We need a battery-electric crop-spraying quadcopter for contractors who treat small, wet or steep fields where a tractor can't go. It carries 20 litres (20 kg) and we'd build about 500 a year. It's a mid-priced working machine: cost matters, but not ahead of flying safely. Dealers already stock the pack it has to run on: 53.2 V, 22 Ah, 178 x 108 x 256 mm, 7.9 kg, with a thumb latch on its back and a lead at its head. Changing it should take seconds and no tools.

One charge has to cover one tank: at least 7 minutes in the air at full weight, with a fifth of the charge left, and the tank sprayed out in under 5 minutes. The pilot must be able to change droplet size from the remote without changing the flow. I want thrust for at least one and a half times the loaded weight, for gusts. If the remote's signal drops out, it stops spraying and comes home by itself.

Two people lift it off a pickup, so keep it under 35 kg with the pack in and the tank empty. For the road it has to go into a space 950 mm long, 900 wide and 800 high, and one person should get it from that to ready without tools. Ready to fly, it must stay inside 2.6 m each way over the turning blades, because it starts from a mat that size. It lives in spray, dust and hot sun and gets hosed down every evening.

---

**What the brief means in newtons**

I budget 26.5 kg with pack and empty tank. Aluminium structure, leads and hoses could bring that nearer 31 kg, so I size everything for 51 kg at take-off.

- Full hover: 51 x 9.81 / 4 = 125 N a rotor. The centre of mass lies about 25 mm aft of the rotors' middle, so a rear rotor carries 125 x (1 + 25/565) = 131 N.
- Full thrust: 240 N a rotor. At the arm's joint, 558 mm away, that is 134 N m.
- Hard landing on one leg at 2 g: 1,000 N. The leg's bending under it has yet to be worked out.

**Layout: tank in the middle, pack behind it**

| Choice | Taken | Weighed | Why it loses |
|---|---|---|---|
| Rotor | 1,066 mm | 914 mm | Ideal hover power goes as 1/diameter: 17% more |
| | | 1,270 mm, the most that 2.6 m allows | It needs arms of about 645 mm, which fold to about 1,000 mm, over the 950 |
| Folding | sideways, at two heights | downward | The arm reaches 630 mm from its joint, and the joints are 461 and 375 mm above ground |
| | | sideways, at one height | Front and rear tubes would lie on the same line |
| Arm lock | threaded sleeve over the joint | latch that pulls the faces together | On a 47 mm face it needs 134 / 0.0235 = 5.7 kN to resist tipping |
| Spraying | spinning discs | pressure nozzles | Droplet size and flow change together |
| Pack | behind the tank | under the tank | The tank drains downward, on to it |

Rotors stand 1,280 mm apart across and 1,130 along, which leaves at least 64 mm between neighbouring discs. The tank rests its shoulders on two side beams, with a waist between them. Its blocks add up to about 22 litres inside, so 20 litres leaves air above.

**Arms that fold past each other**

The beams lie between the tail's plates, above, and the nose's plates, below. That puts the rear arms 86 mm higher. Each hinge pin is rolled 13 degrees, so through 127 degrees of fold the rear arms rise and the front arms dip. The front pair goes first. Each arm snaps into a clip on the beam.

The tube is 40 x 1.5 in 7075. At its peg holes, 484 mm from the rotor, full thrust gives 116 N m. On a net section of 1,400 mm³ that is 83 MPa, before the holes' stress concentration, even if the bonded spigot carried nothing. The tube also has to pass a hose, power leads and three loose turns for the fold.

The sleeve is a union nut and a splint. Its M50 x 2 thread draws the faces together; its close bores carry the bending. Between root land and arm neck, about 65 mm apart, 134 N m makes 2.1 kN. A stainless leaf drops into 24 teeth on its rim, so it can't back off by more than a tooth, 2 / 24 = 0.08 mm.

**Drives against what they need**

| Axis | Needed | Available |
|---|---|---|
| Rotor, rear, full hover | 6.4 N m | 7.2 continuous |
| Rotor, full thrust | 6.4 x 240 / 131 = 11.7 N m | 14 peak |
| Spray disc, 2.5 L/min at 20,000 rpm | 0.042 kg/s x 2,094 rad/s x (0.04 m)² = 0.14 N m | 0.15, 0.25 peak |
| Pump | 2.5 L/min at 4 bar = 17 W | 80 W input |

The rotors are driven directly. Each shaft runs in two 6001 bearings, and a fan cover on the bell draws air through the coils. The spray disc's margin is thin before seal and air drag: if these take more than 0.01 N m, it needs a larger motor or a lower top speed at full flow.

**Blades, the most loaded plastic**

A blade pulls on its pivot with an estimated 3.1 kN at 2,700 rpm. Its 11 mm root turns on an 8 mm shoulder screw in two flanged bushes. Root and shank are cored from below, because solid they would cool slowly and leave voids. The blade is glass-filled PBT, as water doesn't soften it.

**Pieces and how they are made at 500 craft a year**

| Pieces | Material | Process and what it asks |
|---|---|---|
| Frame plates | 7075-T6 | Laser; tapped, reamed for dowels |
| Side beams | 6061-T6 | Hollow extrusion, sawn; the closed section carries twist |
| Arm roots, leg mounts | 6061-T6 | Turned, milled or faced, drilled in a jig |
| Arm ends | 7075-T6 | Turned, milled to a tongue |
| Lock sleeves | 6061-T6 | Turned; fitting bores in one chucking |
| Arm tubes | 7075-T6 | Sawn, drilled |
| Lock pawls | 301 spring steel | Laser, one bend |
| Motor mounts | A380 | Die-cast, 2,000 a year; draft, then bored |
| Motor bases, bells | 6061-T6 | Turned; bearing seats in one bore |
| Motor shafts | 420 stainless | Turned, hardened, ground |
| Prop hubs and plates | 7075-T6 | Milled |
| Blades | PBT-GF30 | Moulded, reamed, paired by moment |
| Clips, pod lids, fan covers, atomizer caps, guards | PA6-GF30 | Moulded |
| Deck, canopy, trays | ASA | Moulded, 2 mm walls, 2 degrees of draft |
| Tank | HDPE | Rotomoulded; neck, outlet and lugs welded on |
| Filler cap | PP | Moulded, thread cut afterwards |
| Skids | 6063-T6 | 25 x 1.5 tube, bent |
| Battery hangers | 5052-H32 | Laser, four bends |
| Spray discs, drain plug | Acetal | Moulded; turned |

Aluminium plates take M3 threads and reamed holes directly; carbon would save mass but need inserts. Bought: motor parts, controllers, bearings, pumps, flowmeters, avionics, plugs, seals, fasteners and the blades' loose foam holders, which aren't drawn.

**Power, signal and liquid**

A full, spraying hover draws 128 A. The pack's keyed plug is the isolator. Four unfused outlets feed the rotor controllers; four fused branches feed atomizers, pump switch and avionics, so a spraying fault can't stop the avionics. Two aerials hang clear of plates and tank.

Liquid passes a strainer on the drain plug, then on each side a pump, flowmeter, check valve and 8 mm hose through the rear arm. The discs hang about 297 mm below the tube, 164 mm above ground.

**Building and servicing**

Roots and beams join the inner plates first, then come the power board, pillars, outer plates, pawls, trays and legs. Arms follow, with pods built on the bench, then atomizers, pumps and the rest of the avionics. The tank drops in from above; hangers, covers, clips and pack follow. Propellers go on last, balanced. Unscrewed, a tray slides 55 mm down the legs and opens the wiring. The strainer comes out with the drain plug.

**Check against the brief**

| Target | Verdict |
|---|---|
| 20 litres, 20 kg | Met: about 22 litres gross |
| 7 min at full weight, a fifth left | Met by calculation: 0.8 x 22 Ah / 128 A = 8.3 min |
| Tank out in under 5 min | 4 min at the pumps' rated 5 L/min; to be tested through hoses and valves |
| Droplet size apart from flow | Disc speed sets it; to be tested |
| Thrust 1.5 x loaded weight | Met by calculation: 4 x 240 x (262 / 312)^(2/3) / 500 = 1.7, as the flight controller holds the pack under 280 A, which leaves the rotors 262 of the 312 A that 240 N each would take |
| Home on lost signal | Provided for in the flight controller; to be tested |
| Under 35 kg | Met at 26.5 budgeted or 31 feared; to be weighed |
| 2.6 m over blades | Met: 2.35 x 2.20 m |
| Road space 950 x 900 x 800 | Met while the blades stay parked: about 825 x 745 x 705 mm, or at most 885 x 805 x 735 with their foam holders |
| No tools, one person; quick pack change | Met in principle: hand sleeves, clips, foam holders and a latch; times to be tested |
| Uses the dealers' pack | Met in size: 1 mm of play all round; its plug, CAN and 280 A have to be confirmed with the dealers |
| Spray, dust, sun, hosing | Seals, drains, varnish and ASA; to be tested |
| Mid-priced | Not costed: needs a sum at 500 a year, and a target price from the buyer |
| Flying safely | Missed until the flight controller keeps to a boundary and watches for shaking, the empty strip beyond the boundary has a width, and the arms are stiffer |

Trade-offs, with what they leave open before release:

- A quadcopter can't lose a rotor and stay up. So the flight controller has to keep it inside a boundary set before take-off, with nobody in there or in a strip beyond it. The model's failsafe has no such boundary yet. This design still lacks that strip's width, and until it has one, safe flying is missed. It has to be worked out from the height and speed allowed, the wind, and how far a falling craft or a broken blade carries, and it may leave some edges unsprayed, which the buyer has yet to be asked about.
- Only their wave washers hold the parked blades, and one bruised on a rough track may fail in the air. So every craft comes with loose foam holders for all four pairs of blades, which go on by hand for the road and stand out at most 30 mm beyond the folded craft.
- The edge of the blade's bore is its most stressed place; first samples need whirl and fatigue tests.
- The arms' first bending mode is estimated near 25 Hz, the rotor speed of an empty hover, so each propeller is balanced to 50 g mm. That leaves 35 N at resonance. A tip that loses 1 g upsets that by 533 g mm, which makes 35 x 533 / 50 = 373 N, more than full thrust. So the arms must be stiffened until this mode lies clear of every hover speed. The flight controller must also watch for shaking, which isn't in the model yet, and land the craft at a limit to be found by test.
- As the tank empties, the centre of mass moves to about 60 mm aft. The rear rotors then carry about 84 N, well below their full-tank load.

design.py (build123d, millimetres) builds the pieces and their assembly, and ends with product, the parts list, where each made piece names the folder of its shop programs. Its other words: joins: how the copies of a body hold; flexible: thin and springy; cables: drawn only; order: each copy with the way it comes from, and how far; show: about six seconds of the product at work; carries: the load of its use; yearly: how many are made in a year; spec: the ratings, loads, sizes and flows of such a product; drives: what moves each axis; tools: tool points with their payload; balances: it walks, flies, swims or balances. Part 1 of 5:

FILE: design.py
"""Crop-spraying quadcopter for 20 litres: Z-folding arms, folding blades and two centrifugal atomizers. The nose points to +y."""

import functools
import math
from collections import namedtuple

from build123d import *


# ---- Layout
TAIL, NOSE = -1, 1
LEFT, RIGHT = -1, 1
ROTOR_X, ROTOR_Y = 640, 565
ARM_ANGLE = 38  # off the cross axis
PROP_ANGLE = 48.5
BEAM_Z = 418  # the side beams lie between the tail's plates, above, and the nose's, below
BEAM_W, BEAM_H, BEAM_END = 24, 30, 196
BEAM_VOID, BEAM_R = (14, 22), 1  # a closed extrusion, as the beams carry the twist of a yaw
PLATE = 3
ROOT_H = 50  # also the room between two plates
ARM_STEP = BEAM_H / 2 + PLATE + ROOT_H / 2
ARM_Z = {end: BEAM_Z - end * ARM_STEP for end in (TAIL, NOSE)}
FLOOR_Z = {end: z - ROOT_H / 2 - PLATE for end, z in ARM_Z.items()}  # underside of the lower plate
SEAM_Z = {end: z + ROOT_H / 2 + PLATE for end, z in ARM_Z.items()}  # top of the upper plate, where cover and tray meet

# ---- Arm fold: x runs outward from the butt faces, +y toward the pin
ARM_REACH = 558  # from the butt faces to the rotor
HINGE_ROLL, FOLD = 13, 127  # the rear arms rise and the front arms dip as they fold
PIN_D, PIN_L, PIN_OFFSET, KNUCKLE = 8, 28, 15, 7.5
TONGUE, FORK_PLAY, FORK_DEPTH, FORK_FROM, FORK_R, KNUCKLE_R = 14, 0.1, 18, -3, 6.5, 5
BUSH_D, HINGE_BUSH_L, BLADE_BUSH_L = 10, 12, 5.5
WAY_D, WAY_L, WAY_OFFSET = 25, 26, -5  # the leads' way past the pin, which an XT90 plug passes
COLLAR_D, COLLAR_L = 47, 34
LOCK_D, LOCK_PITCH, LOCK_FROM, LOCK_TO, LOCK_RELIEF = 50, 2, -18, -30, 4  # M50 x 2 on the root, greased
ARM_SHOULDER, ARM_NECK_D = 21, 41  # the sleeve is a union nut: by this shoulder it draws the arm's end on to the butt faces
SPLINT_PLAY = 0.06  # it is a splint too, which fits the root's land, both collars and the neck so closely
RING_AT, RING_BORE, RING_CORD, RING_GROOVE = -37.5, 48, 1.5, 2  # a greased O-ring on the root, squeezed 13%, keeps dirt out
SLEEVE_MOUTH, SLEEVE_MOUTH_L = 50.6, 8
RATCHET_D, RATCHET_L, RATCHET_TEETH, RATCHET_RAMP, GULLET_R = 59.5, 6, 24, 25, 1.3  # saw teeth on the sleeve's rim
PAWL_T, PAWL_FOOT, PAWL_TIP, PAWL_PLAY = 0.5, 13, 5, 0.1  # a leaf under the lower plate drops into them: the sleeve can't back off until a finger draws it down
PAWL_HEEL, PAWL_ROOT, PAWL_KNEE, PAWL_TAB, PAWL_SLANT, PAWL_R, PAWL_LIFT = -66.5, -60, -37.5, 12, 40, 2, 6.5  # its slanted tab also leads the rim in
PAWL_SCREWS = [(-63, -3.5), (-63, 3.5)]
ROOT_D, ROOT_W, ROOT_FRONT, ROOT_BACK, ROOT_BORE = 60, 40, -42, -116, 32
ROOT_MITRE = 81  # its back is cut off along the beam, this far inboard of the butt faces
ROOT_ROW, ROOT_NEAR, ROOT_FAR = 11, -51, -79
ROOT_SCREWS, ROOT_THIRD_SCREW, ROOT_COVER_SCREW = [(ROOT_NEAR, -ROOT_ROW), (ROOT_NEAR, ROOT_ROW)], (ROOT_FAR, -ROOT_ROW), (ROOT_FAR, ROOT_ROW)
BEAM_SCREWS = [ROOT_THIRD_SCREW, (ROOT_FAR - 2 * ROOT_ROW * math.tan(math.radians(ARM_ANGLE)), ROOT_ROW)]  # two M6 in line along the beam
BEAM_DOWELS, FAR_DOWELS = [[((ROOT_NEAR + ROOT_FAR) / 2, -ROOT_ROW), (u, ROOT_ROW)] for u in (-80, -93)]  # two dowels into each plate take the shear, and the screws only clamp
ROOT_DOWEL_D, ROOT_DOWEL_L, ROOT_DOWEL_OUT, ROOT_DOWEL_PLAY = 6, 12, 2.8, 0.03
ROOT_DOWEL_SLOT = 1  # the inner dowel has so much room along the line of the two, so that any plate goes on any root
HINGE_PIN_PRESS, DOWEL_PRESS = 0.02, 0.02  # their holes are reamed so much under size
SLEEVE_D, SLEEVE_NOSE_D, SLEEVE_FROM, SLEEVE_STEP, SLEEVE_TO, SLEEVE_TRAVEL = 58, 50, -41, 27, 36, 66
SLEEVE_KNURL = (-20, 22)
TUBE_D, TUBE_WALL, TUBE_L = 40, 1.5, 530
SPIGOT_D, SPIGOT_L, SPIGOT_BORE, SPIGOT_PEG = TUBE_D - 2 * TUBE_WALL - 0.3, 60, 30, 40
TUBE_END = COLLAR_L + TUBE_L - ARM_REACH  # beyond the rotor's axis
CLIP_AT, CLIP_W, CLIP_WALL, CLIP_HOOK, CLIP_PLAY, CLIP_OPENS = 122, 36, 4, 5.8, 0.3, 12.5
CLIP_FOOT, CLIP_SCREW, CLIP_STEM_W, CLIP_WEB = (5, 20, 48), 17, 22, 3

# ---- Pod: the origin is where the rotor's axis meets the tube's, x outward
BLOCK_FROM, BLOCK_TO, BLOCK_W, BLOCK_BOTTOM, BLOCK_TOP, BLOCK_WALL, BLOCK_R = -96, 45, 72, 26, 48.5, 2.5, 6
BARREL_R, BARREL_FROM, BANDS, BAND_W, BAND_H = 24.5, -62, (-54, -26, -2, 12, 36), 8, 1
LUG_L, LUG_BOTTOM, LUG_W, LUG_GAP, SLIT = 14, -41, 18, 5, 2  # a pair of lugs for each clamp screw
CLAMP_SCREWS, CLAMP_SCREW_Z, CLAMP_SEAT = (-39, -15, 9), -34, 8
COMB_RIB = 4  # a pair of ribs stands between each two of them
MOUNT_PEGS, PEG_SEAT = (-38, -14), 23.8
HOSE_SLOT = (21, 40, 17)  # from, to, wide
LAMP_BORE = 38
MOUNT_STOCK = 0.6  # on the faces that are machined
MOTOR_SCREWS = [(x, y) for x in (-24, 24) for y in (-30, 30)]
LID_SCREWS = [(x, y) for x in (-58, 41) for y in (-31, 31)]
LID, LID_BOX_TO, LID_BOX_TOP = 2, -65, 62
BOSS_PROUD = 0.5  # the motor's four bosses stand so far over the lid, so that its screws clamp metal alone
ESC_FROM, ESC_TO, ESC_W, ESC_H, ESC_SCREWS = -90, 6, 48, 15, [(-76, -15), (-76, 15)]
PHASE_HOLE, PHASE_BUSH_BORE = (34, 0, 16), 13  # x, y, diameter; three 10 AWG leads pass
LENS_D, LENS_L, LENS_WALL, LENS_FLUTES, LENS_EAR, LENS_SCREWS = 44, 27, 2, 12, 3, [(-20, 17), (20, 17)]
LAMP_BOARD, LAMP_HOLE, LAMP_HOLE_D, LAMP_SEAT = (34, 14, 1.6), 13, 2.4, 6

# ---- Motor: z from the underside of its base
MOTOR_Z = BLOCK_TOP + LID + BOSS_PROUD
BASE_D, BASE_T, BASE_SPIGOT_D, BASE_SPIGOT_L = 96, 5, 36, 3
STATOR_D, STATOR_BORE, STATOR_Z, STATOR_H, COIL_END, SLOTS, MAGNETS = 94, 44, 8.5, 24, 2.5, 36, 42  # sized for the rear rotors, which take 131 N and 6.4 N m each in a full hover
BEARING_BORE, BEARING_D, BEARING_W, BEARING_Z = 12, 28, 8, (2, 25)  # 6001
BEARING_TOP = BEARING_Z[1] + BEARING_W
BELL_D, BELL_BORE, BELL_FROM, BELL_CEILING, BELL_TOP, BELL_BOSS, BELL_BOSS_D = 104, 101, 5, 36, 39, 47.5, 42
BELL_SEAM, BELL_STEP = 11, 0.3
BELL_WINDOWS, BELL_WINDOW_D, BELL_WINDOW_AT = 8, 20, 36
FAN_SLOT, FAN_WALL = 3, 1.5  # the cover over the bell is a radial fan: it draws air up through the coils, and throws it out of the slot at its rim
FAN_VANES, FAN_VANE, FAN_EYE, FAN_SCREWS, FAN_SEAT = 16, 1.2, 34, [(-28, 0), (28, 0)], 2
MAGNET_Z, MAGNET_H, AIR_GAP = STATOR_Z - 1, STATOR_H + 2, 0.5
SHAFT_SEAT, SHAFT_PRESS, PILOT_D, PILOT_H = 14, 0.04, 18, 3

# ---- Propeller
PROP_PCD = 31  # four M4
PROP_SCREWS = [(PROP_PCD / 2 * math.cos(math.radians(a)), PROP_PCD / 2 * math.sin(math.radians(a))) for a in (45, 135, 225, 315)]
PIVOT, HUB_END_D, HUB_FLOOR, HUB_BLOCK, HUB_PLATE, HUB_RING = 35, 26, 9, 31, 3, 4
SHOULDER_L, SHOULDER_THREAD_L, SHOULDER_SUNK, HUB_DROP_FROM = 20, 11, 1.5, 24  # ISO 7379; the shoulder, not the thread, takes the blade's pull
BLADE_ROOT_D, BLADE_ROOT_REACH, BLADE_ROOT_T, BLADE_EDGE, BUSH_FLANGE_D, BUSH_FLANGE_T = 38, 5, 10.3, 1, 15, 1
HUB_POCKET, HUB_POCKET_R, HUB_POCKET_FLOOR, HUB_CORE = (13, 14), 4.5, 13, 16  # a pocket in each side, and a bore up the middle
WAVE_GAP = 0.7  # for a DIN 137 washer, which brakes the blade
BLADE_FOLD = {1: [-95.5, 95.8], -1: [-95.8, 95.5]}  # by the way it spins; at each end it meets the hub
HUB_TOP = HUB_FLOOR + 2 * BUSH_FLANGE_T + BLADE_ROOT_T + WAVE_GAP
HUB_SEAT = HUB_FLOOR - SHOULDER_SUNK
HUB_BOTTOM, HEAD_SEAT = HUB_SEAT - SHOULDER_THREAD_L, HUB_SEAT + SHOULDER_L - HUB_TOP
BLADE_Z = HUB_FLOOR + BUSH_FLANGE_T + BLADE_ROOT_T / 2
BLADE_T = 6  # as thick as the mould can pack solid; the root and the shank are deeper, and cored out
BLADE_CHEEK, BLADE_SEAT_D = 11, 15.5  # the flat root, which fills the hub's fork, and the seat sunk in both its faces for the bushes' flanges
BLADE_BOW = 3  # the blade arches so far between shank and tip, so that its own pull takes the thrust's moment off the pivot
BLADE_ROWS = [  # radius; leading edge y, z; trailing edge y, z; thickness; camber
    (35, 18, 0, -18, 0, 10.4, 0), (48, 18, 0, -18, 0, 10.4, 0), (56, 18, -0.6, -18.4, -1.1, 11.8, 0), (80, 20, 1.5, -24, -6.5, 13.5, 0.9), (110, 23, 6, -35, -12, 12, 2),
    (145, 27, 10.5, -46, -15.5, 8, 2.8), (185, 30, 13, -51, -15, BLADE_T, 3.2), (230, 27, 12, -47, -12, BLADE_T, 3), (280, 24, 10, -42, -9, BLADE_T, 2.6),
    (330, 21, 8, -38, -7, BLADE_T, 2.3), (380, 18, 6, -34, -6, 5.6, 2), (430, 15, 4, -30, -5, 4.6, 1.7), (475, 12, 1, -26, -5, 3.6, 1.4),
    (505, 10, -2, -22, -6, 2.9, 1), (523, 8, -4, -15, -7, 2.2, 0.5), (533, 6, -6, -3, -7, 1.8, 0.1)]
# Share of the chord, share of the thickness. The mass lies far forward, so that even a warm blade doesn't flutter under 3,100 rpm.
AIRFOIL = [(0, 0), (0.03, 0.62), (0.1, 0.94), (0.22, 1), (0.42, 0.8), (0.7, 0.22), (1, 0)]
SHANK = [(0, 0), (0.03, 0.62), (0.1, 0.92), (0.26, 1), (0.56, 1), (0.86, 0.88), (1, 0)]
SHANK_TO, AIRFOIL_FROM = 56, 145  # the shank's section is full, and blends into the airfoil
FLUTES, FLUTE_W, FLUTE_FROM = 4, 3, 9  # they core the shank out from below, and leave five ribs; they begin so far from the pivot
FLUTE_ROWS = [  # radius; y of their middle; pitch; skin over them, which grows until they run out
    (56, 0, 8, 3.4), (66, -0.3, 8.2, 3.4), (80, 0.3, 8.3, 3.4), (95, 1.8, 8.3, 3.4), (110, 3.8, 8.2, 3.4), (125, 6, 8, 3.4), (140, 7.5, 8, 3.4), (155, 8.5, 8, 3.6), (170, 9, 8, 4.7), (185, 9, 8, 7)]
CORED_HOLES, CORED_HOLE_D, CORED_HOLE_AT, CORED_HOLE_STEP = 8, 4.5, 12.2, 31  # blind holes core the root out round the bushes
CORING_CROWN, CORING_DEEP, CORING_DRAFT = 2.5, 12, 1  # where holes and flutes end in the root; the height and draft of their steel

# ---- Atomizer
STALK_X, STALK_D, STALK_WALL, STALK_TOP, STALK_BOTTOM = -102, 25, 1.5, -24, -160
STALK_HOSE_Z, STALK_HOSE_D, STALK_HOSE_DIP = -57, 12, 20  # the hose dips into the stalk through a rubber bush
STALK_CLAMP_W, STALK_CLAMP_D, STALK_CLAMP_BOTTOM, STALK_BOLT_Z, STALK_EAR = 30, 48, -45, -36, (38, 14, 31)  # ear: reach, height, screw
LEAD_BUSH_L, LEAD_BUSH_GRIP = 6, 0.3  # rubber bushes guard the leads in metal holes
STALK_LEAD_X, STALK_LEAD_D = -5, 12  # the lead and its plug go from the tube into the stalk here; on the front arms the hole is a drain
ATOMIZER_X, ATOMIZER_Z = -116, -285  # underside of the housing
HOUSING_D, HOUSING_H, HOUSING_BORE, HOUSING_FLOOR, CHANNEL_X = 56, 77, 31, 12, 20
SEAL_D, SEAL_W, SPIN_SHAFT, SPIN_FLAT = 16, 7, 6, 2.3
SPIN_PILOT_D, SPIN_PILOT_H, SPIN_PILOT_PLAY = 10, 2, 0.03  # the motor's pilot centres its shaft in the seal
SPIN_SCREWS = [(x, y) for x in (-8.2, 8.2) for y in (-8.2, 8.2)]
SPIN_PLUG_X, SPIN_PLUG, WEEP_D = 4, (10, 18), 3
SCALLOPS = [(8, 3, 14), (4.5, 2, 9)]  # two dimples make each drop-shaped recess: across, deep, under the top
BOOT_SCREWS = [(x, y) for x in (-16.6, 16.6) for y in (-16.6, 16.6)]
BOOT_FLANGE, BOOT_H, BOOT_SPIGOT, BOOT_WALL = 3, STALK_BOTTOM - ATOMIZER_Z - HOUSING_H, 20, 2.2
BOOT_FOOT, BOOT_FOOT_X, BOOT_FOOT_R = (19.5, 14.8), 8, 0.8
GUARD_D, GUARD_T, GUARD_COLLAR, GUARD_RING, SPOKES, SPOKE_W = 83, 2, 10, (-6, 4), 6, 12
DISC_D, DISC_Z, DISC_T, DISC_HUB, VANES = 80, -11.5, 2, 7, 24
GUTTER_W, GUTTER_DEEP, GUTTER_WALL, FEED_RING_D, FEED_MOUTH_D = 5, 4.5, 1.3, 14.4, 12  # a gutter leads to a ring chamber, which lets the liquid out evenly all round the disc's hub

# ---- Covers: right halves, with y counted away from the middle
SHELL, SHELL_DRAFT = 2, 2
CORNER_R = SHELL / 2  # in the inside corners of the mouldings
BAY_X, BAY_Y, CORRIDOR = 101, {TAIL: 236, NOSE: 190}, (119, 160)  # the openings for tank and battery, and the leads' way beside them
FLANK = {TAIL: [(92, 321), (147, 262), (147, 212)], NOSE: [(100, 350), (161, 295), (161, 250), (147, 212)]}
PLATE_FLANK = {TAIL: [(100, 300), (139, 259), (139, 201)], NOSE: [(110, 329), (148, 292), (148, 251), (139, 201)]}
WING_TIP, WING_V, PLATE_V = (192, 180), 27, 22
PLATE_R, NOTCH_R, BAY_R = 2, 4, 8  # the plates' inside corners are the larger ones
SPLASH_WALL = (84, 1.8)  # half its width, and its thickness at the top: it shuts the power board's room off from the battery's bay
DECK_H, DECK_BEVEL, DECK_BAY = 21, 3, (92.5, 112, 234.5)
CANOPY_H, CANOPY_BACK, CANOPY_RIDGE, CANOPY_EAVE = 56, 144, (80, 285), 19
TRAY_H, TRAY_BAND, TRAY_CHIN, TRAY_RIBS, TRAY_RIB_PITCH = 67, 30, 19, 13, 11
TRAY_DROP = 55  # unscrewed, a tray slides so far down the legs, and lays the room between the plates open
COVER_SCREWS = {TAIL: [(69, 288), (108, 235)], NOSE: [(75, 318), (112, 215)]}
BOSS_D, BOSS_BORE, BOSS_FLOOR = 10, 6.6, 3
TAIL_LENS, TAIL_LENS_DROP, TAIL_LENS_FLANGE, TAIL_LENS_PROUD, TAIL_LENS_BEZEL = (40, 22), 12, 1.5, 4.5, 4
SOCKET_AT, SOCKET, SOCKET_SCREWS = (-126, -236), (20, 26), [(-6, 21), (6, 21)]

# ---- Landing gear
SKID_X, SKID_D, SKID_WALL, SKID_R, SPLAY = 187, 25, 1.5, 50, 9.5
LEG_Y = {TAIL: -256, NOSE: 285}
KNEE, RAKE = 115, 17  # below its knee the rear leg rakes back, so that the craft stands firm while only its front arms are folded
PAD_D, PAD_BORE, PAD_RISE, PAD_RUN = 39, 24, 16, 8  # the heel's pad goes right round its bend
FRONT_PAD_TURN, FRONT_PAD_RUN = 35, 50
LEG_HEAD_D, LEG_HEAD_L, LEG_MOUNT_L, LEG_BORE, LEG_BOLTS, LEG_DOWEL = 30, 14, 88, 16, (55, 76), 10.5
LEG_L = {end: (z - PAD_D / 2) / math.cos(math.radians(SPLAY)) for end, z in FLOOR_Z.items()}
LEG_X = {end: SKID_X - length * math.sin(math.radians(SPLAY)) for end, length in LEG_L.items()}
HEEL_Y = LEG_Y[TAIL] - (LEG_L[TAIL] - KNEE) * math.tan(math.radians(RAKE))  # the corner of rear leg and skid
PILLAR_D = 18

# ---- Tank
TANK_WALL, TANK_R = 3, 8
TANK_SEAT, TANK_TOP, TANK_BACK, TANK_FRONT, TANK_SHOULDER_Y = BEAM_Z + BEAM_H / 2, 559, -108, 185, 141
SUMP_Y, SUMP_Z, SUMP_HOLE = 30, 167, 25
TANK_FLANK = [(164, TANK_SEAT), (173, 493), (91, TANK_TOP)]  # x, z
TANK_BROW = [(TANK_BACK, 528), (-100, 550), (-65, TANK_TOP)]  # y, z
TANK_NOSE, TANK_CHEST = [(106, TANK_TOP), (TANK_SHOULDER_Y, 520)], [(TANK_FRONT, 460), (125, 510)]
TANK_WAIST, TANK_BILGE = 98, [(60, SUMP_Z), (98, 197)]
TANK_KEEL = [(TANK_BACK, 243), (-10, SUMP_Z), (70, SUMP_Z), (TANK_FRONT, 215)]
TOE_X, TOE_Y, TOE_Z, TOE_GAP = 89, -228, (251, 274), 3  # the gap under the battery's hangers takes up the moulding's scatter
OUTLET_D, OUTLET_FLATS, OUTLET_BLOCK, OUTLET_PORT_Z = 70, 64, 23, -13  # its ports' threads are two diameters long
OUTLET_H, DRAIN_BOSS, DRAIN_D, DRAIN_HEAD = 41, 36, 34, 4
DRAIN_WING, DRAIN_L = 14, 27
STRAINER_D, STRAINER_L, STRAINER_Z, STRAINER_SOCKET, STRAINER_GRIP = 20, 75, -8, (16, 6), 0.2  # it stands on the drain plug and comes out with it, so that the sludge runs out too
PORT_SEAL, PORT_SQUEEZE, PORT_STUB = (10, 16, 1.5), 0.25, 22
TANK_LUG, TANK_LUG_Y = (12, 30, 25), 36
CAP_AT, CAP_TILT = (87, SUMP_Y, 597), 10
CAP_D, CAP_H, CAP_WALL, CAP_THREAD, CAP_PITCH, CAP_THREAD_TOP, CAP_LUGS = 125, 31, 3, 120, 3, -15, 4
TURRET_D, TURRET_Z, FILL_HOLE, NECK_BORE, NECK_PILOT = 124, -36, 106, 100, 115
TURRET_H, TURRET_FLARE = 45, 20  # its skirt flares into the shoulder
GASKET_D, GASKET_BORE, GASKET_T, GASKET_SQUEEZE, VENT_HOLE = 117.5, 107, 3, 0.5, 6
NECK_TOP = -CAP_WALL - GASKET_T + GASKET_SQUEEZE

# ---- Battery
BATTERY, BATTERY_Y, BUMPER_H, BUMPER_EDGE, BATTERY_HEAD = (178, 108, 256), -177, 20, 0.5, 42
BATTERY_PLAY = 1
HANGER_X, HANGER_Y = BATTERY[0] / 2 + BATTERY_PLAY, BATTERY[1] / 2 + BATTERY_PLAY  # inside the channel
HANGER_T, HANGER_FOOT, HANGER_TAB, HANGER_FLANGE, HANGER_LEDGE, HANGER_LIP, HANGER_RELIEF, HANGER_R = 2, 90, 70, 112, 70, 72, 6, 2
HANGER_GUIDE, HANGER_SLIT = 20, 2  # its corners go on up beside the flange, and guide the battery's head
HANGER_WINDOWS = [(14, 28, 0, 29, 2), (76, 76, 0, 157, 10), (24, 80, -26, 66, 8), (24, 80, 26, 66, 8)]  # wide, high, middle y and z, corner: for the catch, and for air
HANGER_SCREWS, CATCH_SCREWS = [(103, y) for y in (-27, 0, 27)], (84, 98)
BATTERY_Z = TOE_Z[1] + TOE_GAP + HANGER_T
HANGER_H = SEAM_Z[TAIL] - BATTERY_Z
CATCH_W, CATCH_LEAF, CATCH_FOOT, CATCH_BARB, CATCH_RAMP = 12, 4, 9, 3, 20  # light detents, 20 N together, which keep the battery from rattling under its latch
BATTERY_WAIST = 2.5
LATCH_W, LATCH_BUTTON = 18, 11  # the thumb latch on the battery's back; its square barb lies under a tongue of the tail's upper plate
LATCH_T, LATCH_ROOT, LATCH_BARB, LATCH_STEP, LATCH_ROOM = 4, 150, 4.5, 2.5, 12
LATCH_PLAY, LATCH_STEP_PLAY = 1.2, 0.1  # hanger, plate and pack stray by 0.6 together: the barb's tip always snaps under, and a step behind it takes up the play where there is room
LATCH_FACE = BATTERY_WAIST - BATTERY[1] / 2
KEEPER_W, KEEPER_Y = 30, BATTERY_Y + LATCH_FACE - BATTERY_PLAY - 0.5

# ---- Equipment
VOLTS, XT90_PITCH, XT30_PITCH = 53.2, 10.9, 5
POWER_BOARD, POWER_BOARD_Y, POWER_BOARD_LIFT = (130, 56, 2), -271, 6
POWER_BOARD_HOLES = [(x, y) for x in (-41, 41) for y in (-22, 22)]
POWER_LEAD_HOLE = (-27, -274, 32)  # x, y and size, for the battery's leads
ARM_PLUGS = [(side * 50, end * 11.5) for end in (TAIL, NOSE) for side in (LEFT, RIGHT)]
BRANCH_PLUGS = [(x, 21) for x in (-27, -9, 9, 27)]  # left atomizer, pumps, avionics, right atomizer
BATTERY_PADS, BATTERY_PAD_HOLE = [(-22, 4), (-22, -12)], 4.4
LAMP_PLUG, DATA_PLUG, SMALL_PLUG_H = (-43, 5), (-39.5, 14), 8  # JST PH
PUMP_AT, PUMP_SCREWS, PUMP_AXIS = (52, 240), [(x, y) for x in (-28, 28) for y in (-22, 22)], -33
METER_Y, METER_SCREWS, METER_REACH, METER_H = TANK_LUG_Y / 2, (-TANK_LUG_Y / 2, TANK_LUG_Y / 2), 19, 26
SHELF, SHELF_Y, SHELF_LIFT, SHELF_POSTS = (110, 70, 2), 245, 25, [(x, y) for x in (-48, 48) for y in (-28, 28)]
CAMERA_Y, CAMERA_SCREWS, CAMERA_W = 318, (-10, 10), 22
RECEIVER_Y, MODULE_Y, PUMP_SWITCH_Y = 293, 262, 228
POWER_MODULE, FLIGHT_CONTROLLER, RECEIVER, SOCKET_PITCH = (36, 28, 18, 2), (72, 46, 18, 5), (50, 24, 14, 3), 7  # wide, deep, high, sockets a side
SATELLITE = (62, 15)
AERIALS, AERIAL_D, AERIAL_L = [(side * 115, 310) for side in (RIGHT, LEFT)], 10, 190  # two dipoles hang under the nose, clear of plates and tank; one at least sees the pilot on every heading
JACK_D, JACK_PITCH, JACK_L, JACK_HOLE, JACK_FLATS, JACK_NUT, JACK_TAIL, JACK_IN = 6.35, 0.706, 11, 6.5, 8, 2, 10, 5  # SMA, 1/4-36
NOSE_WINDOW, PUMP_LEAD_HOLE = (78, 250, 30, 44), (98.5, 231.5, 20)  # x, y and size

PITCH = {3: 0.5, 4: 0.7, 5: 0.8, 6: 1, 8: 1.25, 10: 1.5}
CLEAR = {3: 3.4, 4: 4.5, 5: 5.5, 6: 6.6, 8: 9}
UP, DOWN = (0, 0, 1), (0, 0, -1)
ON_BASE = (Align.CENTER, Align.CENTER, Align.MIN)


# ==== Features that many pieces share

def slope(angle):
    return math.tan(math.radians(angle))


def rectangle(x0, x1, y0, y1):
    return [(x0, y0), (x1, y0), (x1, y1), (x0, y1)]


def moved_in(corners, by):
    """The corners of an outline whose sides have all moved inward."""
    points = [Vector(p) for p in corners]
    rings = list(zip(points[-1:] + points, points, points[1:] + points[:1]))
    turn = math.copysign(1, sum(b.cross(c).Z for _, b, c in rings))
    result = []
    for a, b, c in rings:
        n, m = (Vector(UP).cross(side).normalized() * turn for side in (b - a, c - b))
        result.append(tuple(b + (n + m) * (by / (1 + n.dot(m))))[:2])
    return result


def outline(corners, radius=0):
    with BuildSketch() as flat:
        with BuildLine():
            Polyline(*corners, close=True)
        make_face()
        if radius:
            fillet(flat.vertices(), radius)
    return flat.sketch


def drafted(corners, *levels, radius=0, on=Plane.XY):
    """A solid through one outline at several levels (height, how far it has moved in there)."""
    wires = [on.offset(z) * outline(moved_in(corners, by), radius).wire() for z, by in levels]
    return Solid.make_loft(wires, ruled=True)


def turned(profile, axis=Axis.Z):
    """A solid of revolution from corners (radius, place along the axis)."""
    with BuildPart() as part:
        with BuildSketch(Plane.XZ):
            add(outline([(r, z) if axis == Axis.Z else (z, r) for r, z in profile]))
        revolve(axis=axis)
    return part.part


def post(at, *steps):
    """An upright round boss or pin at (x, y), through steps (diameter, height)."""
    return Pos(*at) * turned([(0, steps[0][1]), *((d / 2, z) for d, z in steps), (0, steps[-1][1])])


def rod(start, along, d, length):
    return Solid.make_cylinder(d / 2, length, Plane(start, z_dir=along))


def block(x0, x1, y0, y1, z0, z1):
    return Solid.make_box(x1 - x0, y1 - y0, z1 - z0, Plane((x0, y0, z0)))


def inside_corners(part):
    """The edges along which two faces meet in a hollow corner of 140 degrees or less."""
    sides = {}
    for face in part.faces():
        for edge in face.edges():
            sides.setdefault(edge, []).append((face.normal_at(edge @ 0.5), edge % 0.5))
    pairs = [(edge, *faces) for edge, faces in sides.items() if len(faces) == 2]
    return ShapeList(edge for edge, (a, along), (b, _) in pairs if a.get_angle(b) > 40 and a.cross(along).dot(b) > 0)


def core_rounded(room, radius=CORNER_R):
    """The room in a shell that is open at z = 0, with its corners rounded."""
    return room.solid().fillet(radius, room.edges().filter_by(lambda edge: abs(edge.center().Z) > 0.1))


Drill = namedtuple("Drill", "at along d depth tap tap_depth pitch ream countersink", defaults=(None,) * 5)


def tapped(at, along, size, length, pitch=None):
    pitch = pitch or PITCH[size]
    return Drill(at, along, round(size - pitch, 1), length + 3 * pitch + 0.3 * size, size, length, pitch)


def drilled(holes):
    """What these holes take away; a hole's depth counts to the drill's point."""
    bores = []
    for hole in holes:
        d = hole.ream or hole.d
        mouth = [(hole.tap / 2, 0), (hole.tap / 2, hole.tap_depth), (d / 2, hole.tap_depth)] if hole.tap else [(d / 2, 0)]
        if hole.countersink:
            mouth = [(hole.countersink / 2, 0), (d / 2, (hole.countersink - d) / 2)]
        bores.append(Plane(hole.at, z_dir=hole.along) * turned([(0, 0), *mouth, (d / 2, hole.depth - 0.3 * d), (0, hole.depth)]))
    return bores


def facing(point, way):
    """The place of a screw or nut whose +z points this way."""
    return Plane(point, z_dir=way).location


def on_arm(u, v):
    """(x, distance from the middle) of a point u outward of the butt faces and v toward the pin."""
    a = math.radians(ARM_ANGLE)
    return (ROTOR_X + (u - ARM_REACH) * math.cos(a) + v * math.sin(a), ROTOR_Y + (u - ARM_REACH) * math.sin(a) - v * math.cos(a))


def wing_edge(x, v):
    """Where the line v beside the arm comes to x."""
    x0, y0 = on_arm(0, v)
    return (x, y0 + (x - x0) * slope(ARM_ANGLE))


def both_sides(half, end):
    return [(x, end * y) for x, y in half] + [(-x, end * y) for x, y in reversed(half)]


def pod_frame(side, end):
    heading = math.degrees(math.atan2(end * math.sin(math.radians(ARM_ANGLE)), side * math.cos(math.radians(ARM_ANGLE))))
    return Pos(side * ROTOR_X, end * ROTOR_Y, ARM_Z[end]) * Rot(0, 0, heading)


def root_frame(side, end):
    return pod_frame(side, end) * Pos(-ARM_REACH, 0, 0) * Rot(180 if side == end else 0, 0, 0)


def hinge_frame(side, end):
    return root_frame(side, end) * Rot(side * HINGE_ROLL, 0, 0)


BEAM_X, BEAM_SCREW_Y = on_arm(*BEAM_SCREWS[0])[0], [on_arm(*screw)[1] for screw in BEAM_SCREWS]
FOLDED = hinge_frame(RIGHT, TAIL) * Pos(0, PIN_OFFSET, 0) * Rot(0, 0, FOLD) * Pos(0, -PIN_OFFSET, 0)
CLIP_CENTRE = (FOLDED * Pos(CLIP_AT, 0, 0)).position
CLIP_TILT = math.degrees(math.asin(Plane(FOLDED).x_dir.Z))
CLIP_REACH, CLIP_RISE = CLIP_CENTRE.X - BEAM_X - BEAM_W / 2, (CLIP_CENTRE.Z - BEAM_Z) / math.cos(math.radians(CLIP_TILT))
CLIP_FOOT_Y = -CLIP_CENTRE.Y - CLIP_RISE * math.sin(math.radians(CLIP_TILT))
CAP_FRAME = Pos(*CAP_AT) * Rot(0, CAP_TILT, 0)


def clip_frame(side, end):
    """From the middle of the clip's foot: x outward, y toward the folded tube."""
    up = Vector(0, -math.sin(math.radians(CLIP_TILT)), math.cos(math.radians(CLIP_TILT))) * -end
    return Plane((side * (BEAM_X + BEAM_W / 2), end * CLIP_FOOT_Y, BEAM_Z), x_dir=(side, 0, 0), z_dir=Vector(side, 0, 0).cross(up)).location


# ==== Centre frame

def frame_plate(end, upper):
    """The blank of a U-shaped plate as the laser leaves it. In the tail the upper one carries the battery's hangers and catches its latch, and the lower one backs them."""
    on_beams, corner = upper == (end == NOSE), wing_edge(CORRIDOR[0], PLATE_V)
    bay = BAY_X if end == NOSE else HANGER_X + HANGER_T + (HANGER_R if upper else 0.3)
    back = BAY_Y[end] + (2 if end == TAIL and not upper else 0)  # the tray's splash wall passes the lower one
    inside = [(bay, corner[1])] if upper and end == TAIL else [CORRIDOR, (bay, CORRIDOR[1])]
    keeper = [(KEEPER_W / 2, back), (KEEPER_W / 2, -KEEPER_Y)] if upper and end == TAIL else []
    half = [*PLATE_FLANK[end], on_arm(ROOT_FRONT, -PLATE_V), on_arm(ROOT_FRONT, PLATE_V), corner, *inside, (bay, back), *keeper]
    screws = [(5, at) for at in ROOT_SCREWS] + ([(6, at) for at in BEAM_SCREWS] if on_beams else [(5, ROOT_THIRD_SCREW), (3, ROOT_COVER_SCREW)])
    screws += [] if upper else [(3, at) for at in PAWL_SCREWS]
    holes = [(CLEAR[size], on_arm(*at)) for size, at in screws] + [(CLEAR[8], (LEG_X[end], abs(LEG_Y[end])))]
    with BuildSketch() as flat:
        add(outline(both_sides(half, end)))
        for x, y in half:
            radius = {(bay, back): BAY_R, PLATE_FLANK[end][-1]: NOTCH_R}.get((x, y), PLATE_R)
            fillet([flat.vertices().sort_by_distance((side * x, end * y, 0))[0] for side in (LEFT, RIGHT)], radius)
        for d, (x, y) in holes:
            with Locations((x, end * y), (-x, end * y)):
                Circle(d / 2, mode=Mode.SUBTRACT)
        if not upper:
            with Locations(*[(side * LEG_X[end], LEG_Y[end] + side * LEG_DOWEL) for side in (LEFT, RIGHT)]):
                Circle(1.6, mode=Mode.SUBTRACT)
        if end == TAIL and upper:
            with Locations(POWER_LEAD_HOLE[:2]):
                Circle(POWER_LEAD_HOLE[2] / 2, mode=Mode.SUBTRACT)
        elif upper:  # windows for the leads to the avionics
            with Locations(*both_sides([NOSE_WINDOW[:2]], NOSE)):
                RectangleRounded(*NOSE_WINDOW[2:], 6, mode=Mode.SUBTRACT)
            with Locations(*[(x, CAMERA_Y) for x in CAMERA_SCREWS]):
                Circle(CLEAR[3] / 2, mode=Mode.SUBTRACT)
        elif end == NOSE:
            with Locations(*both_sides([PUMP_LEAD_HOLE[:2]], NOSE)):
                Circle(PUMP_LEAD_HOLE[2] / 2, mode=Mode.SUBTRACT)
            with Locations(*AERIALS):
                Circle(JACK_HOLE / 2, mode=Mode.SUBTRACT)
    return flat.sketch


def plate_dowels(end, upper):
    """For each of the two roots: the dowel in the reamed hole, and the dowel in the slot."""
    pair = [on_arm(*at) for at in (BEAM_DOWELS if upper == (end == NOSE) else FAR_DOWELS)]
    return [[Vector(side * x, end * y) for x, y in pair] for side in (LEFT, RIGHT)]


def dowel_slots(end, upper):
    with BuildSketch() as slots:
        for hole, slot in plate_dowels(end, upper):
            SlotCenterPoint(slot, slot + (hole - slot).normalized() * ROOT_DOWEL_SLOT / 2, ROOT_DOWEL_D + ROOT_DOWEL_PLAY)
    return slots.sketch


def frame_plate_holes(end, upper):
    spots = [(3, point) for point in both_sides(COVER_SCREWS[end], end)]
    if end == TAIL and upper:
        spots += [(3, (side * x, BATTERY_Y + y)) for side in (LEFT, RIGHT) for x, y in HANGER_SCREWS]
        spots += [(3, (SOCKET_AT[0] + x, SOCKET_AT[1] + y)) for x, y in SOCKET_SCREWS]
    elif end == TAIL:
        spots += [(3, (x, POWER_BOARD_Y + y)) for x, y in POWER_BOARD_HOLES]
    elif upper:
        spots += [(3, (x, SHELF_Y + y)) for x, y in SHELF_POSTS]
    else:
        spots += [(3, (side * PUMP_AT[0] + x, PUMP_AT[1] + y)) for side in (LEFT, RIGHT) for x, y in PUMP_SCREWS]
    return ([tapped((x, y, PLATE), DOWN, size, PLATE + 2) for size, (x, y) in spots]
            + [Drill((at.X, at.Y, PLATE), DOWN, ROOT_DOWEL_D - 0.2, PLATE + 4, ream=ROOT_DOWEL_D + ROOT_DOWEL_PLAY) for at, _ in plate_dowels(end, upper)])


def plate_piece(end, upper):
    with BuildPart() as plate:
        extrude(frame_plate(end, upper), amount=PLATE, dir=UP)
        add(drilled(frame_plate_holes(end, upper)), mode=Mode.SUBTRACT)
        extrude(dowel_slots(end, upper), amount=PLATE, dir=UP, mode=Mode.SUBTRACT)
    return plate.part


def make_tail_upper_plate():
    return plate_piece(TAIL, True)


def make_tail_lower_plate():
    return plate_piece(TAIL, False)


def make_nose_upper_plate():
    return plate_piece(NOSE, True)


def make_nose_lower_plate():
    return plate_piece(NOSE, False)


CLIP_SPOTS = [(clip_frame(RIGHT, end) * Pos(0, 0, z)).position for end in (TAIL, NOSE) for z in (-CLIP_SCREW, CLIP_SCREW)]


def beam_holes():
    """Clips and tank are screwed to the outer face; both faces are tapped, so that one beam serves both sides."""
    holes = [Drill((0, end * y, BEAM_H / 2), DOWN, CLEAR[6], BEAM_H + 3) for end in (TAIL, NOSE) for y in BEAM_SCREW_Y]
    spots = [(4, spot.Y, spot.Z - BEAM_Z) for spot in CLIP_SPOTS] + [(5, end * TANK_LUG_Y, 0) for end in (TAIL, NOSE)]
    wall, floor = (BEAM_W - BEAM_VOID[0]) / 2, (BEAM_H - BEAM_VOID[1]) / 2
    holes += [tapped((side * BEAM_W / 2, y, z), (-side, 0, 0), size, wall + 2) for size, y, z in spots for side in (LEFT, RIGHT)]
    return holes + [tapped((0, METER_Y + y, -BEAM_H / 2), UP, 3, floor + 2) for y in METER_SCREWS]


def beam_section():
    with BuildSketch() as section:
        RectangleRounded(BEAM_W, BEAM_H, BEAM_R)
        SlotOverall(*BEAM_VOID[::-1], rotation=90, mode=Mode.SUBTRACT)
    return section.sketch


def make_side_beam():
    with BuildPart() as beam:
        extrude(Plane.XZ * beam_section(), amount=BEAM_END, both=True)
        add(drilled(beam_holes()), mode=Mode.SUBTRACT)
    return beam.part


PILLAR_HOLE = Drill((0, 0, ROOT_H), DOWN, CLEAR[8], ROOT_H + 4)


def make_pillar():
    with BuildPart() as pillar:
        Cylinder(PILLAR_D / 2, ROOT_H, align=ON_BASE)
        add(drilled([PILLAR_HOLE]), mode=Mode.SUBTRACT)
    return pillar.part


def shelf_outline():
    with BuildSketch() as flat:
        RectangleRounded(*SHELF[:2], 7)
        with Locations(*SHELF_POSTS):
            Circle(CLEAR[3] / 2, mode=Mode.SUBTRACT)
    return flat.sketch


def make_shelf():
    with BuildPart() as shelf:
        extrude(shelf_outline(), amount=SHELF[2])
    return shelf.part


HANGER_HOLES = [Drill((HANGER_X, 0, z), (1, 0, 0), CLEAR[3], 2 * HANGER_T, countersink=6.8) for z in CATCH_SCREWS]


def make_battery_hanger():
    """A channel round one end of the battery, with a ledge under it; z from the battery's underside."""
    top, middle, side, bend = HANGER_H + HANGER_T / 2, HANGER_X + HANGER_T / 2, HANGER_Y + HANGER_T / 2, HANGER_R + HANGER_T / 2
    slit, ledge, flange = HANGER_TAB / 2 + HANGER_SLIT, (HANGER_LEDGE, -HANGER_T / 2), (HANGER_FLANGE, top)
    with BuildPart() as hanger:
        with BuildSketch(Plane.XY.offset(HANGER_RELIEF)):
            with BuildLine():
                FilletPolyline((HANGER_LIP, -side), (middle, -side), (middle, side), (HANGER_LIP, side), radius=bend)
            trace(line_width=HANGER_T)
        extrude(amount=HANGER_H + HANGER_GUIDE - HANGER_RELIEF, dir=UP)
        add(block(0, HANGER_FLANGE, -slit, slit, HANGER_H - HANGER_RELIEF, HANGER_H + HANGER_GUIDE), mode=Mode.SUBTRACT)
        for tip, wide in ((ledge, HANGER_FOOT), (flange, HANGER_TAB)):
            with BuildSketch(Plane.XZ):
                with BuildLine():
                    FilletPolyline(tip, (middle, tip[1]), (middle, HANGER_H / 2), radius=bend)
                trace(line_width=HANGER_T)
            extrude(amount=wide / 2, both=True)
        with BuildSketch(Plane.YZ.offset(middle)):
            for wide, high, y, z, corner in HANGER_WINDOWS:
                with Locations((y, z)):
                    RectangleRounded(wide, high, corner)
        extrude(amount=HANGER_T, both=True, mode=Mode.SUBTRACT)
        add([rod((x, y, top - HANGER_T), UP, CLEAR[3], 2 * HANGER_T) for x, y in HANGER_SCREWS] + drilled(HANGER_HOLES), mode=Mode.SUBTRACT)
    return hanger.part


def catch_outline():
    """A leaf on the outside of the hanger (x = 0), y up from the battery's underside. Its barb reaches through and lies on the bumper's edge at 45 degrees."""
    reach, tip = HANGER_T + BATTERY_PLAY + CATCH_BARB, BUMPER_H - BUMPER_EDGE + CATCH_BARB
    low, high = CATCH_SCREWS[0] - 8, CATCH_SCREWS[1] + 8
    return outline([(0, 11), (CATCH_LEAF, 11), (CATCH_LEAF, low - 6), (CATCH_FOOT, low), (CATCH_FOOT, high), (0, high),
                    (0, tip + 1 + reach / slope(CATCH_RAMP)), (-reach, tip + 1), (-reach, tip), (0, tip - reach)])


CATCH_HOLES = [tapped((0, y, CATCH_W / 2), (1, 0, 0), 3, CATCH_FOOT + 2) for y in CATCH_SCREWS]


def make_battery_catch():
    with BuildPart() as catch:
        extrude(catch_outline(), amount=CATCH_W, dir=UP)
        add(drilled(CATCH_HOLES), mode=Mode.SUBTRACT)
    return catch.part


# ==== Covers: z from the seam

def well(at, way, seat, mouth):
    """A hollow screw boss, its counterbore and its hole. way: from the seat toward the screw's head."""
    grow = 2 * slope(0.6) * mouth
    boss = post(at, (BOSS_D, seat), (BOSS_D + grow, seat + way * mouth))
    return boss, post(at, (BOSS_BORE, seat + way * BOSS_FLOOR), (BOSS_BORE + grow, seat + way * (mouth + BOSS_FLOOR))), rod((*at, seat - way), (0, 0, way), CLEAR[3], BOSS_FLOOR + 2)


def cover_screws(end, upper):
    """The plate that doesn't lie on the beams has a screw in each wing too."""
    return both_sides(COVER_SCREWS[end] + ([] if upper == (end == NOSE) else [on_arm(*ROOT_COVER_SCREW)]), end)


def sleeve_room(end):
    return [Pos(0, 0, -SEAM_Z[end]) * root_frame(side, end) * rod((ROOT_FRONT - 15, 0, 0), (1, 0, 0), SLEEVE_D + 7, 45) for side in (LEFT, RIGHT)]


DECK_RIM = both_sides([*FLANK[TAIL], WING_TIP, DECK_BAY[:2], DECK_BAY[::2]], TAIL)
CANOPY_RIM = both_sides([*FLANK[NOSE], WING_TIP, (BEAM_X + BEAM_W / 2, CANOPY_BACK), (BAY_X + 1, CANOPY_BACK), (BAY_X + 1, BAY_Y[NOSE])], NOSE)
TRAY_RIM = {end: both_sides([*FLANK[end], on_arm(ROOT_FRONT - 0.5, WING_V), wing_edge(BAY_X - 10, WING_V)], end) for end in (TAIL, NOSE)}

@functools.cache
def deck_form(wall=0):
    knee, lean = DECK_H - DECK_BEVEL - 0.4 * wall, slope(SHELL_DRAFT)
    return drafted(DECK_RIM, (0, wall), (knee, wall + knee * lean), (DECK_H - wall, wall + knee * lean + DECK_H - wall - knee))


def deck_wells():
    return [well(at, 1, 0, DECK_H - 1) for at in cover_screws(TAIL, True)]


def deck_notches():
    """For the hangers' flanges and the lock sleeves."""
    x, half = DECK_BAY[0], HANGER_TAB / 2 + 1
    return [drafted(rectangle(side * x - 5, side * x + 5, BATTERY_Y - half, BATTERY_Y + half), (-1, -0.2), (HANGER_T + 0.4, 0)) for side in (LEFT, RIGHT)] + sleeve_room(TAIL)


def make_tail_deck():
    x, y = SOCKET_AT
    with BuildPart() as deck:
        add(deck_form())
        add(deck_form(SHELL), mode=Mode.SUBTRACT)
        add([boss for boss, _, _ in deck_wells()])
        add([cut for _, *cuts in deck_wells() for cut in cuts], mode=Mode.SUBTRACT)
        add(block(x - SOCKET[0] / 2 - 0.5, x + SOCKET[0] / 2 + 0.5, y - SOCKET[1] / 2 - 0.5, y + SOCKET[1] / 2 + 0.5, DECK_H - SHELL - 1, DECK_H + 1), mode=Mode.SUBTRACT)
        add(deck_notches(), mode=Mode.SUBTRACT)
    return deck.part


def facet(a, b, across, wall=0):
    """The plane through two points of a section, square to it; its normal points to the right of the way from a to b. across: the section's level axis."""
    a, b = (Vector(across) * p[0] + Vector(0, 0, p[1]) for p in (a, b))
    normal = (b - a).cross(Vector(across).cross(Vector(UP))).normalized()
    return Plane(a, z_dir=normal).offset(-wall)


SIDES, AHEAD = ((1, 0, 0), (-1, 0, 0)), (0, 1, 0)


@functools.cache
def canopy_form(wall=0):
    with BuildPart() as form:
        add(drafted(CANOPY_RIM, (0, wall), (CANOPY_H - wall, wall + (CANOPY_H - wall) * slope(SHELL_DRAFT))))
        for across in SIDES:
            split(bisect_by=facet((WING_TIP[0], CANOPY_EAVE), (CANOPY_RIDGE[0], CANOPY_H), across, wall), keep=Keep.BOTTOM)
        split(bisect_by=facet((FLANK[NOSE][0][1], CANOPY_EAVE), (CANOPY_RIDGE[1], CANOPY_H), AHEAD, wall), keep=Keep.BOTTOM)
    return form.part


def canopy_wells():
    return [well(at, 1, 0, CANOPY_H) for at in cover_screws(NOSE, True)]


def canopy_notches():
    gap = BEAM_W / 2 + 1
    return [drafted(rectangle(x - gap, x + gap, CANOPY_BACK - 6, CANOPY_BACK + 16), (-1, -1.8), (BEAM_H + 0.5, 0)) for x in (-BEAM_X, BEAM_X)] + sleeve_room(NOSE)


def make_canopy():
    with BuildPart() as canopy:
        add(canopy_form())
        add(core_rounded(canopy_form(SHELL)), mode=Mode.SUBTRACT)
        add([boss & canopy_form(SHELL / 2) for boss, _, _ in canopy_wells()])
        fillet(inside_corners(canopy.part), CORNER_R)
        add([cut for _, *cuts in canopy_wells() for cut in cuts], mode=Mode.SUBTRACT)
        add(canopy_notches(), mode=Mode.SUBTRACT)
    return canopy.part


@functools.cache
def tray_form(end, wall=0):
    reach = FLANK[end][0][1]
    with BuildPart() as form:
        add(drafted(TRAY_RIM[end], (wall - TRAY_H, wall + (TRAY_H - wall) * slope(SHELL_DRAFT)), (0, wall)))
        split(bisect_by=facet((reach - TRAY_CHIN, -TRAY_H), (reach - TRAY_BAND * slope(SHELL_DRAFT), -TRAY_BAND), (0, end, 0), wall), keep=Keep.BOTTOM)
    return form.part


def tray_wells(end):
    return [well(at, -1, FLOOR_Z[end] - SEAM_Z[end], TRAY_H - ROOT_H - 2 * PLATE - 1) for at in cover_screws(end, False)]


def tray_ribs(end):
    """Upright ribs under the chin."""
    reach, ribs = FLANK[end][0][1], []
    for k in range(TRAY_RIBS):
        x = (k - (TRAY_RIBS - 1) / 2) * TRAY_RIB_PITCH
        near, far = sorted((end * (reach - TRAY_CHIN - 1), end * (reach - 6)))
        ribs.append(drafted(rectangle(x - 1.3, x + 1.3, near, far), (4 - TRAY_H, 0.5), (-TRAY_BAND - 6, 0)))
    return [rib - tray_form(end, SHELL / 2) for rib in ribs]


def tray_notches(end):
    """All open toward the seam: for tank and beams, for the arm roots, and for the status lamp or the camera."""
    seat, lean, reach = FLOOR_Z[end] - SEAM_Z[end], 3 * slope(SHELL_DRAFT) * TRAY_H / 2, end * FLANK[end][0][1]
    open_side = {TAIL: [(BAY_X, BAY_Y[TAIL] - 0.5), (BAY_X, BEAM_END + 2), (BEAM_X + BEAM_W / 2 + 1, BEAM_END + 2), (BEAM_X + BEAM_W / 2 + 1, 60)],
                 NOSE: [(BAY_X - 12, 305), (BAY_X, 260), (BAY_X, CORRIDOR[1]), CORRIDOR, (CORRIDOR[0], 60)]}[end]
    root = [on_arm(ROOT_FRONT + u, v) for u, v in ((-17, -PLATE_V - 1), (14, -PLATE_V - 1), (14, PLATE_V + 1), (-5, PLATE_V + 1), (-17, PLATE_V - 5))]
    notches = [drafted(both_sides(open_side, end), (-TRAY_H - 1, 0), (1, -lean))] + [drafted([(side * x, end * y) for x, y in root], (seat - 3.3, 0), (1, -lean)) for side in (LEFT, RIGHT)]
    if end == NOSE:
        return notches + [drafted(rectangle(-CAMERA_W / 2 - 0.5, CAMERA_W / 2 + 0.5, reach - 8, reach + 4), (-TRAY_BAND, 0), (1, -1.6))]
    half, r = TAIL_LENS[0] / 2 + 0.2, TAIL_LENS[1] / 2 + 0.2
    with BuildPart() as window:
        with BuildSketch(Plane((0, reach, -TAIL_LENS_DROP), x_dir=(1, 0, 0), z_dir=(0, -1, 0))):
            SlotOverall(2 * half, 2 * r)
            add(outline([(-half, 0), (half, 0), (half + 0.7, TAIL_LENS_DROP + 1), (-half - 0.7, TAIL_LENS_DROP + 1)]))
        extrude(amount=2 * SHELL, both=True)
    return notches + [window.part]


def leg_slots(end):
    """Round each leg's head, and outward as far as the splayed leg lies when the tray is let down."""
    out = (TRAY_H - ROOT_H - 2 * PLATE + TRAY_DROP) * slope(SPLAY)
    with BuildPart() as slots:
        with BuildSketch(Plane.XY.offset(-TRAY_H - 1)):
            for side in (LEFT, RIGHT):
                with Locations((side * (LEG_X[end] + 1), LEG_Y[end])):
                    Circle(LEG_HEAD_D / 2 + 2)
                with Locations((side * (LEG_X[end] + out / 2), LEG_Y[end])):
                    SlotCenterToCenter(out, SKID_D + 0.6)
        extrude(amount=SHELL + CORNER_R + 1)
    return slots.part


def splash_wall():
    half, thick = SPLASH_WALL
    middle, top = -BAY_Y[TAIL] - 0.3, -PLATE - 0.3
    return drafted(rectangle(-half, half, middle - thick / 2, middle + thick / 2), (-TRAY_H, -(TRAY_H + top) * slope(0.55)), (top, 0))


def tray_piece(end):
    with BuildPart() as tray:
        add(tray_form(end))
        add(core_rounded(tray_form(end, SHELL)), mode=Mode.SUBTRACT)
        add([boss for boss, _, _ in tray_wells(end)])
        fillet(inside_corners(tray.part), CORNER_R)
        add(tray_ribs(end))
        add(tray_notches(end) + [leg_slots(end)], mode=Mode.SUBTRACT)
        if end == TAIL:
            add(splash_wall())
            fillet(inside_corners(tray.part).filter_by(lambda edge: edge.length > SPLASH_WALL[0]), CORNER_R)
        else:
            add([rod((x, y, -TRAY_H), UP, AERIAL_D + 2, SHELL) for x, y in AERIALS], mode=Mode.SUBTRACT)
        add([cut for _, *cuts in tray_wells(end) for cut in cuts], mode=Mode.SUBTRACT)
    return tray.part


def make_tail_tray():
    return tray_piece(TAIL)


def make_nose_tray():
    return tray_piece(NOSE)


def lamp_posts(foot, top):
    """Two posts in a lens for the lamp board, and their pilot holes."""
    spots = [(-LAMP_HOLE, 0), (LAMP_HOLE, 0)]
    return [post(at, (4.2, foot), (4.7, top)) for at in spots], [post(at, (1.75, foot - 1), (1.65, foot + 6.5)) for at in spots]


def make_tail_lens():
    """z outward, from the inside of the tray's wall."""
    (wide, high), flange, proud = TAIL_LENS, TAIL_LENS_FLANGE, TAIL_LENS_PROUD
    posts, pilots = lamp_posts(-LAMP_SEAT, proud - 1)
    with BuildPart() as lens:
        with BuildSketch():
            SlotOverall(wide, high)
        extrude(amount=proud, taper=SHELL_DRAFT)
        fillet(lens.edges().group_by(Axis.Z)[-1], 2)
        with BuildSketch(Plane.XY.offset(proud)):  # an oval stands out of the bezel
            SlotOverall(wide - 2 * TAIL_LENS_BEZEL, high - 2 * TAIL_LENS_BEZEL)
        extrude(amount=0.6, taper=30)
        with BuildSketch():
            RectangleRounded(wide + 7, high + 1.6, 2)
        extrude(amount=-flange)
        with BuildSketch(Plane.XY.offset(-flange)):
            SlotOverall(wide - 2 * LENS_WALL, high - 2 * LENS_WALL)
        extrude(amount=flange + proud - LENS_WALL, taper=SHELL_DRAFT, mode=Mode.SUBTRACT)
        add(posts)
        add(pilots, mode=Mode.SUBTRACT)
    return lens.part


# ==== Landing gear

LEG_SEAT = Plane((0, 0, 0), x_dir=(1, 0, -slope(SPLAY)), z_dir=(slope(SPLAY), 0, 1))
LEG_SPIGOT_D = SKID_D - 2 * SKID_WALL - 0.3
LEG_MOUNT = [(0, 3), (LEG_HEAD_D / 2, 3), (LEG_HEAD_D / 2, 1 - LEG_HEAD_L), (LEG_HEAD_D / 2 - 1, -LEG_HEAD_L), (LEG_SPIGOT_D / 2, -LEG_HEAD_L),
             (LEG_SPIGOT_D / 2, 1 - LEG_MOUNT_L), (LEG_SPIGOT_D / 2 - 1, -LEG_MOUNT_L), (0, -LEG_MOUNT_L)]
LEG_HOLLOW = Drill((0, 0, -LEG_MOUNT_L), UP, LEG_BORE, 58)
LEG_SCREW_HOLE = tapped((0, 0, 0), tuple(-LEG_SEAT.z_dir), 8, 17)
LEG_DOWEL_HOLE = Drill((0, LEG_DOWEL, 0), tuple(-LEG_SEAT.z_dir), 2.8, 8, ream=3 - DOWEL_PRESS)
LEG_BOLT_HOLES = [Drill((LEG_SPIGOT_D / 2, 0, -z), (-1, 0, 0), CLEAR[4], SKID_D + 2) for z in LEG_BOLTS]


def make_leg_mount():
    with BuildPart() as mount:
        add(turned(LEG_MOUNT))
        split(bisect_by=LEG_SEAT, keep=Keep.BOTTOM)
        add(drilled([LEG_HOLLOW, LEG_SCREW_HOLE, LEG_DOWEL_HOLE, *LEG_BOLT_HOLES]), mode=Mode.SUBTRACT)
    return mount.part


def swept_tube(path, outside, inside):
    with BuildPart() as tube:
        with BuildSketch(Plane(path @ 0, z_dir=path % 0)):
            Circle(outside / 2)
            Circle(inside / 2, mode=Mode.SUBTRACT)
        sweep(path=path)
    return tube.part


def make_skid():
    """Rear leg, skid and front leg are one tube, bent in the plane x = 0."""
    tops = {end: (0, LEG_Y[end], LEG_L[end] - LEG_HEAD_L) for end in (TAIL, NOSE)}
    with BuildLine() as path:
        FilletPolyline(tops[TAIL], (0, LEG_Y[TAIL], LEG_L[TAIL] - KNEE), (0, HEEL_Y, 0), (0, LEG_Y[NOSE], 0), tops[NOSE], radius=SKID_R)
    with BuildPart() as skid:
        add(swept_tube(path.wire(), SKID_D, SKID_D - 2 * SKID_WALL))
        add([rod((-SKID_D, LEG_Y[end], LEG_L[end] - z), (1, 0, 0), CLEAR[4], 2 * SKID_D) for end in (TAIL, NOSE) for z in LEG_BOLTS], mode=Mode.SUBTRACT)
    return skid.part


def pad(run, turn, rise):
    """A length of thick rubber hose, pushed along the skid and round a bend, which begins at the origin and turns up toward -y."""
    way = Vector(0, -1, 0).rotate(Axis.X, -turn)
    end = Vector(0, 0, SKID_R) + Vector(0, 0, -SKID_R).rotate(Axis.X, -turn)
    with BuildLine() as path:
        Line((0, run, 0), (0, 0, 0))
        TangentArc((0, 0, 0), end, tangent=(0, -1, 0))
        Line(end, end + way * rise)
    tips = [Vector(0, run, 0), end + way * rise]
    with BuildPart() as hose:
        add(swept_tube(path.wire(), PAD_D, PAD_BORE))
        chamfer(hose.edges().filter_by(GeomType.CIRCLE).filter_by(lambda e: abs(e.radius - PAD_D / 2) < 0.01 and min((e.arc_center - tip).length for tip in tips) < 0.01), 4)
    return hose.part


def make_skid_pad():
    return pad(PAD_RUN, 90 + RAKE, PAD_RISE)


def make_front_pad():
    return pad(FRONT_PAD_RUN, FRONT_PAD_TURN, 5)


# ==== Arms

KNUCKLE_IN = PIN_OFFSET - KNUCKLE
SLEEVE_BORE = LOCK_D - 1.083 * LOCK_PITCH  # over the thread's crests, which pass the collars
LAND_R, COLLAR_R, ARM_NECK_R = ((bore - SPLINT_PLAY) / 2 for bore in (SLEEVE_MOUTH, COLLAR_D, ARM_NECK_D))
RING_SIDES, LAND_FROM = (RING_AT + RING_GROOVE / 2, RING_AT - RING_GROOVE / 2), LOCK_TO - LOCK_RELIEF
ROOT_PROFILE = [(0, KNUCKLE), (COLLAR_D / 2 - 3, KNUCKLE), (COLLAR_R, KNUCKLE - 4), (COLLAR_R, LOCK_FROM), (LOCK_D / 2, LOCK_FROM - 1.5), (LOCK_D / 2, LOCK_TO), (COLLAR_D / 2, LOCK_TO), (COLLAR_D / 2, LAND_FROM),
                (LOCK_D / 2, LAND_FROM), (LAND_R, LAND_FROM - 0.6), (LAND_R, ROOT_FRONT + 0.6), (LAND_R + 0.6, ROOT_FRONT),
                (ROOT_D / 2, ROOT_FRONT), (ROOT_D / 2, ROOT_BACK), (ROOT_BORE / 2, ROOT_BACK), (ROOT_BORE / 2, -FORK_DEPTH - 5), (0, -FORK_DEPTH - 5)]
ARM_END_PROFILE = [(0, -KNUCKLE), (COLLAR_D / 2 - 3, -KNUCKLE), (COLLAR_R, 4 - KNUCKLE), (COLLAR_R, ARM_SHOULDER - 0.5), (COLLAR_R - 0.5, ARM_SHOULDER), (ARM_NECK_R, ARM_SHOULDER), (ARM_NECK_R, COLLAR_L - 1), (TUBE_D / 2, COLLAR_L),
                   (SPIGOT_D / 2, COLLAR_L), (SPIGOT_D / 2, COLLAR_L + SPIGOT_L - 1), (SPIGOT_D / 2 - 1, COLLAR_L + SPIGOT_L),
                   (SPIGOT_BORE / 2 + 1.5, COLLAR_L + SPIGOT_L), (SPIGOT_BORE / 2, COLLAR_L + SPIGOT_L - 1.5), (SPIGOT_BORE / 2, FORK_DEPTH + 5), (0, FORK_DEPTH + 5)]
SLEEVE_THREAD, SLEEVE_RELIEF_D, SPLINT_FROM, RATCHET_TO = (SLEEVE_FROM + SLEEVE_MOUTH_L, LOCK_FROM), LOCK_D + 0.4, LOCK_FROM + LOCK_RELIEF, SLEEVE_FROM + RATCHET_L
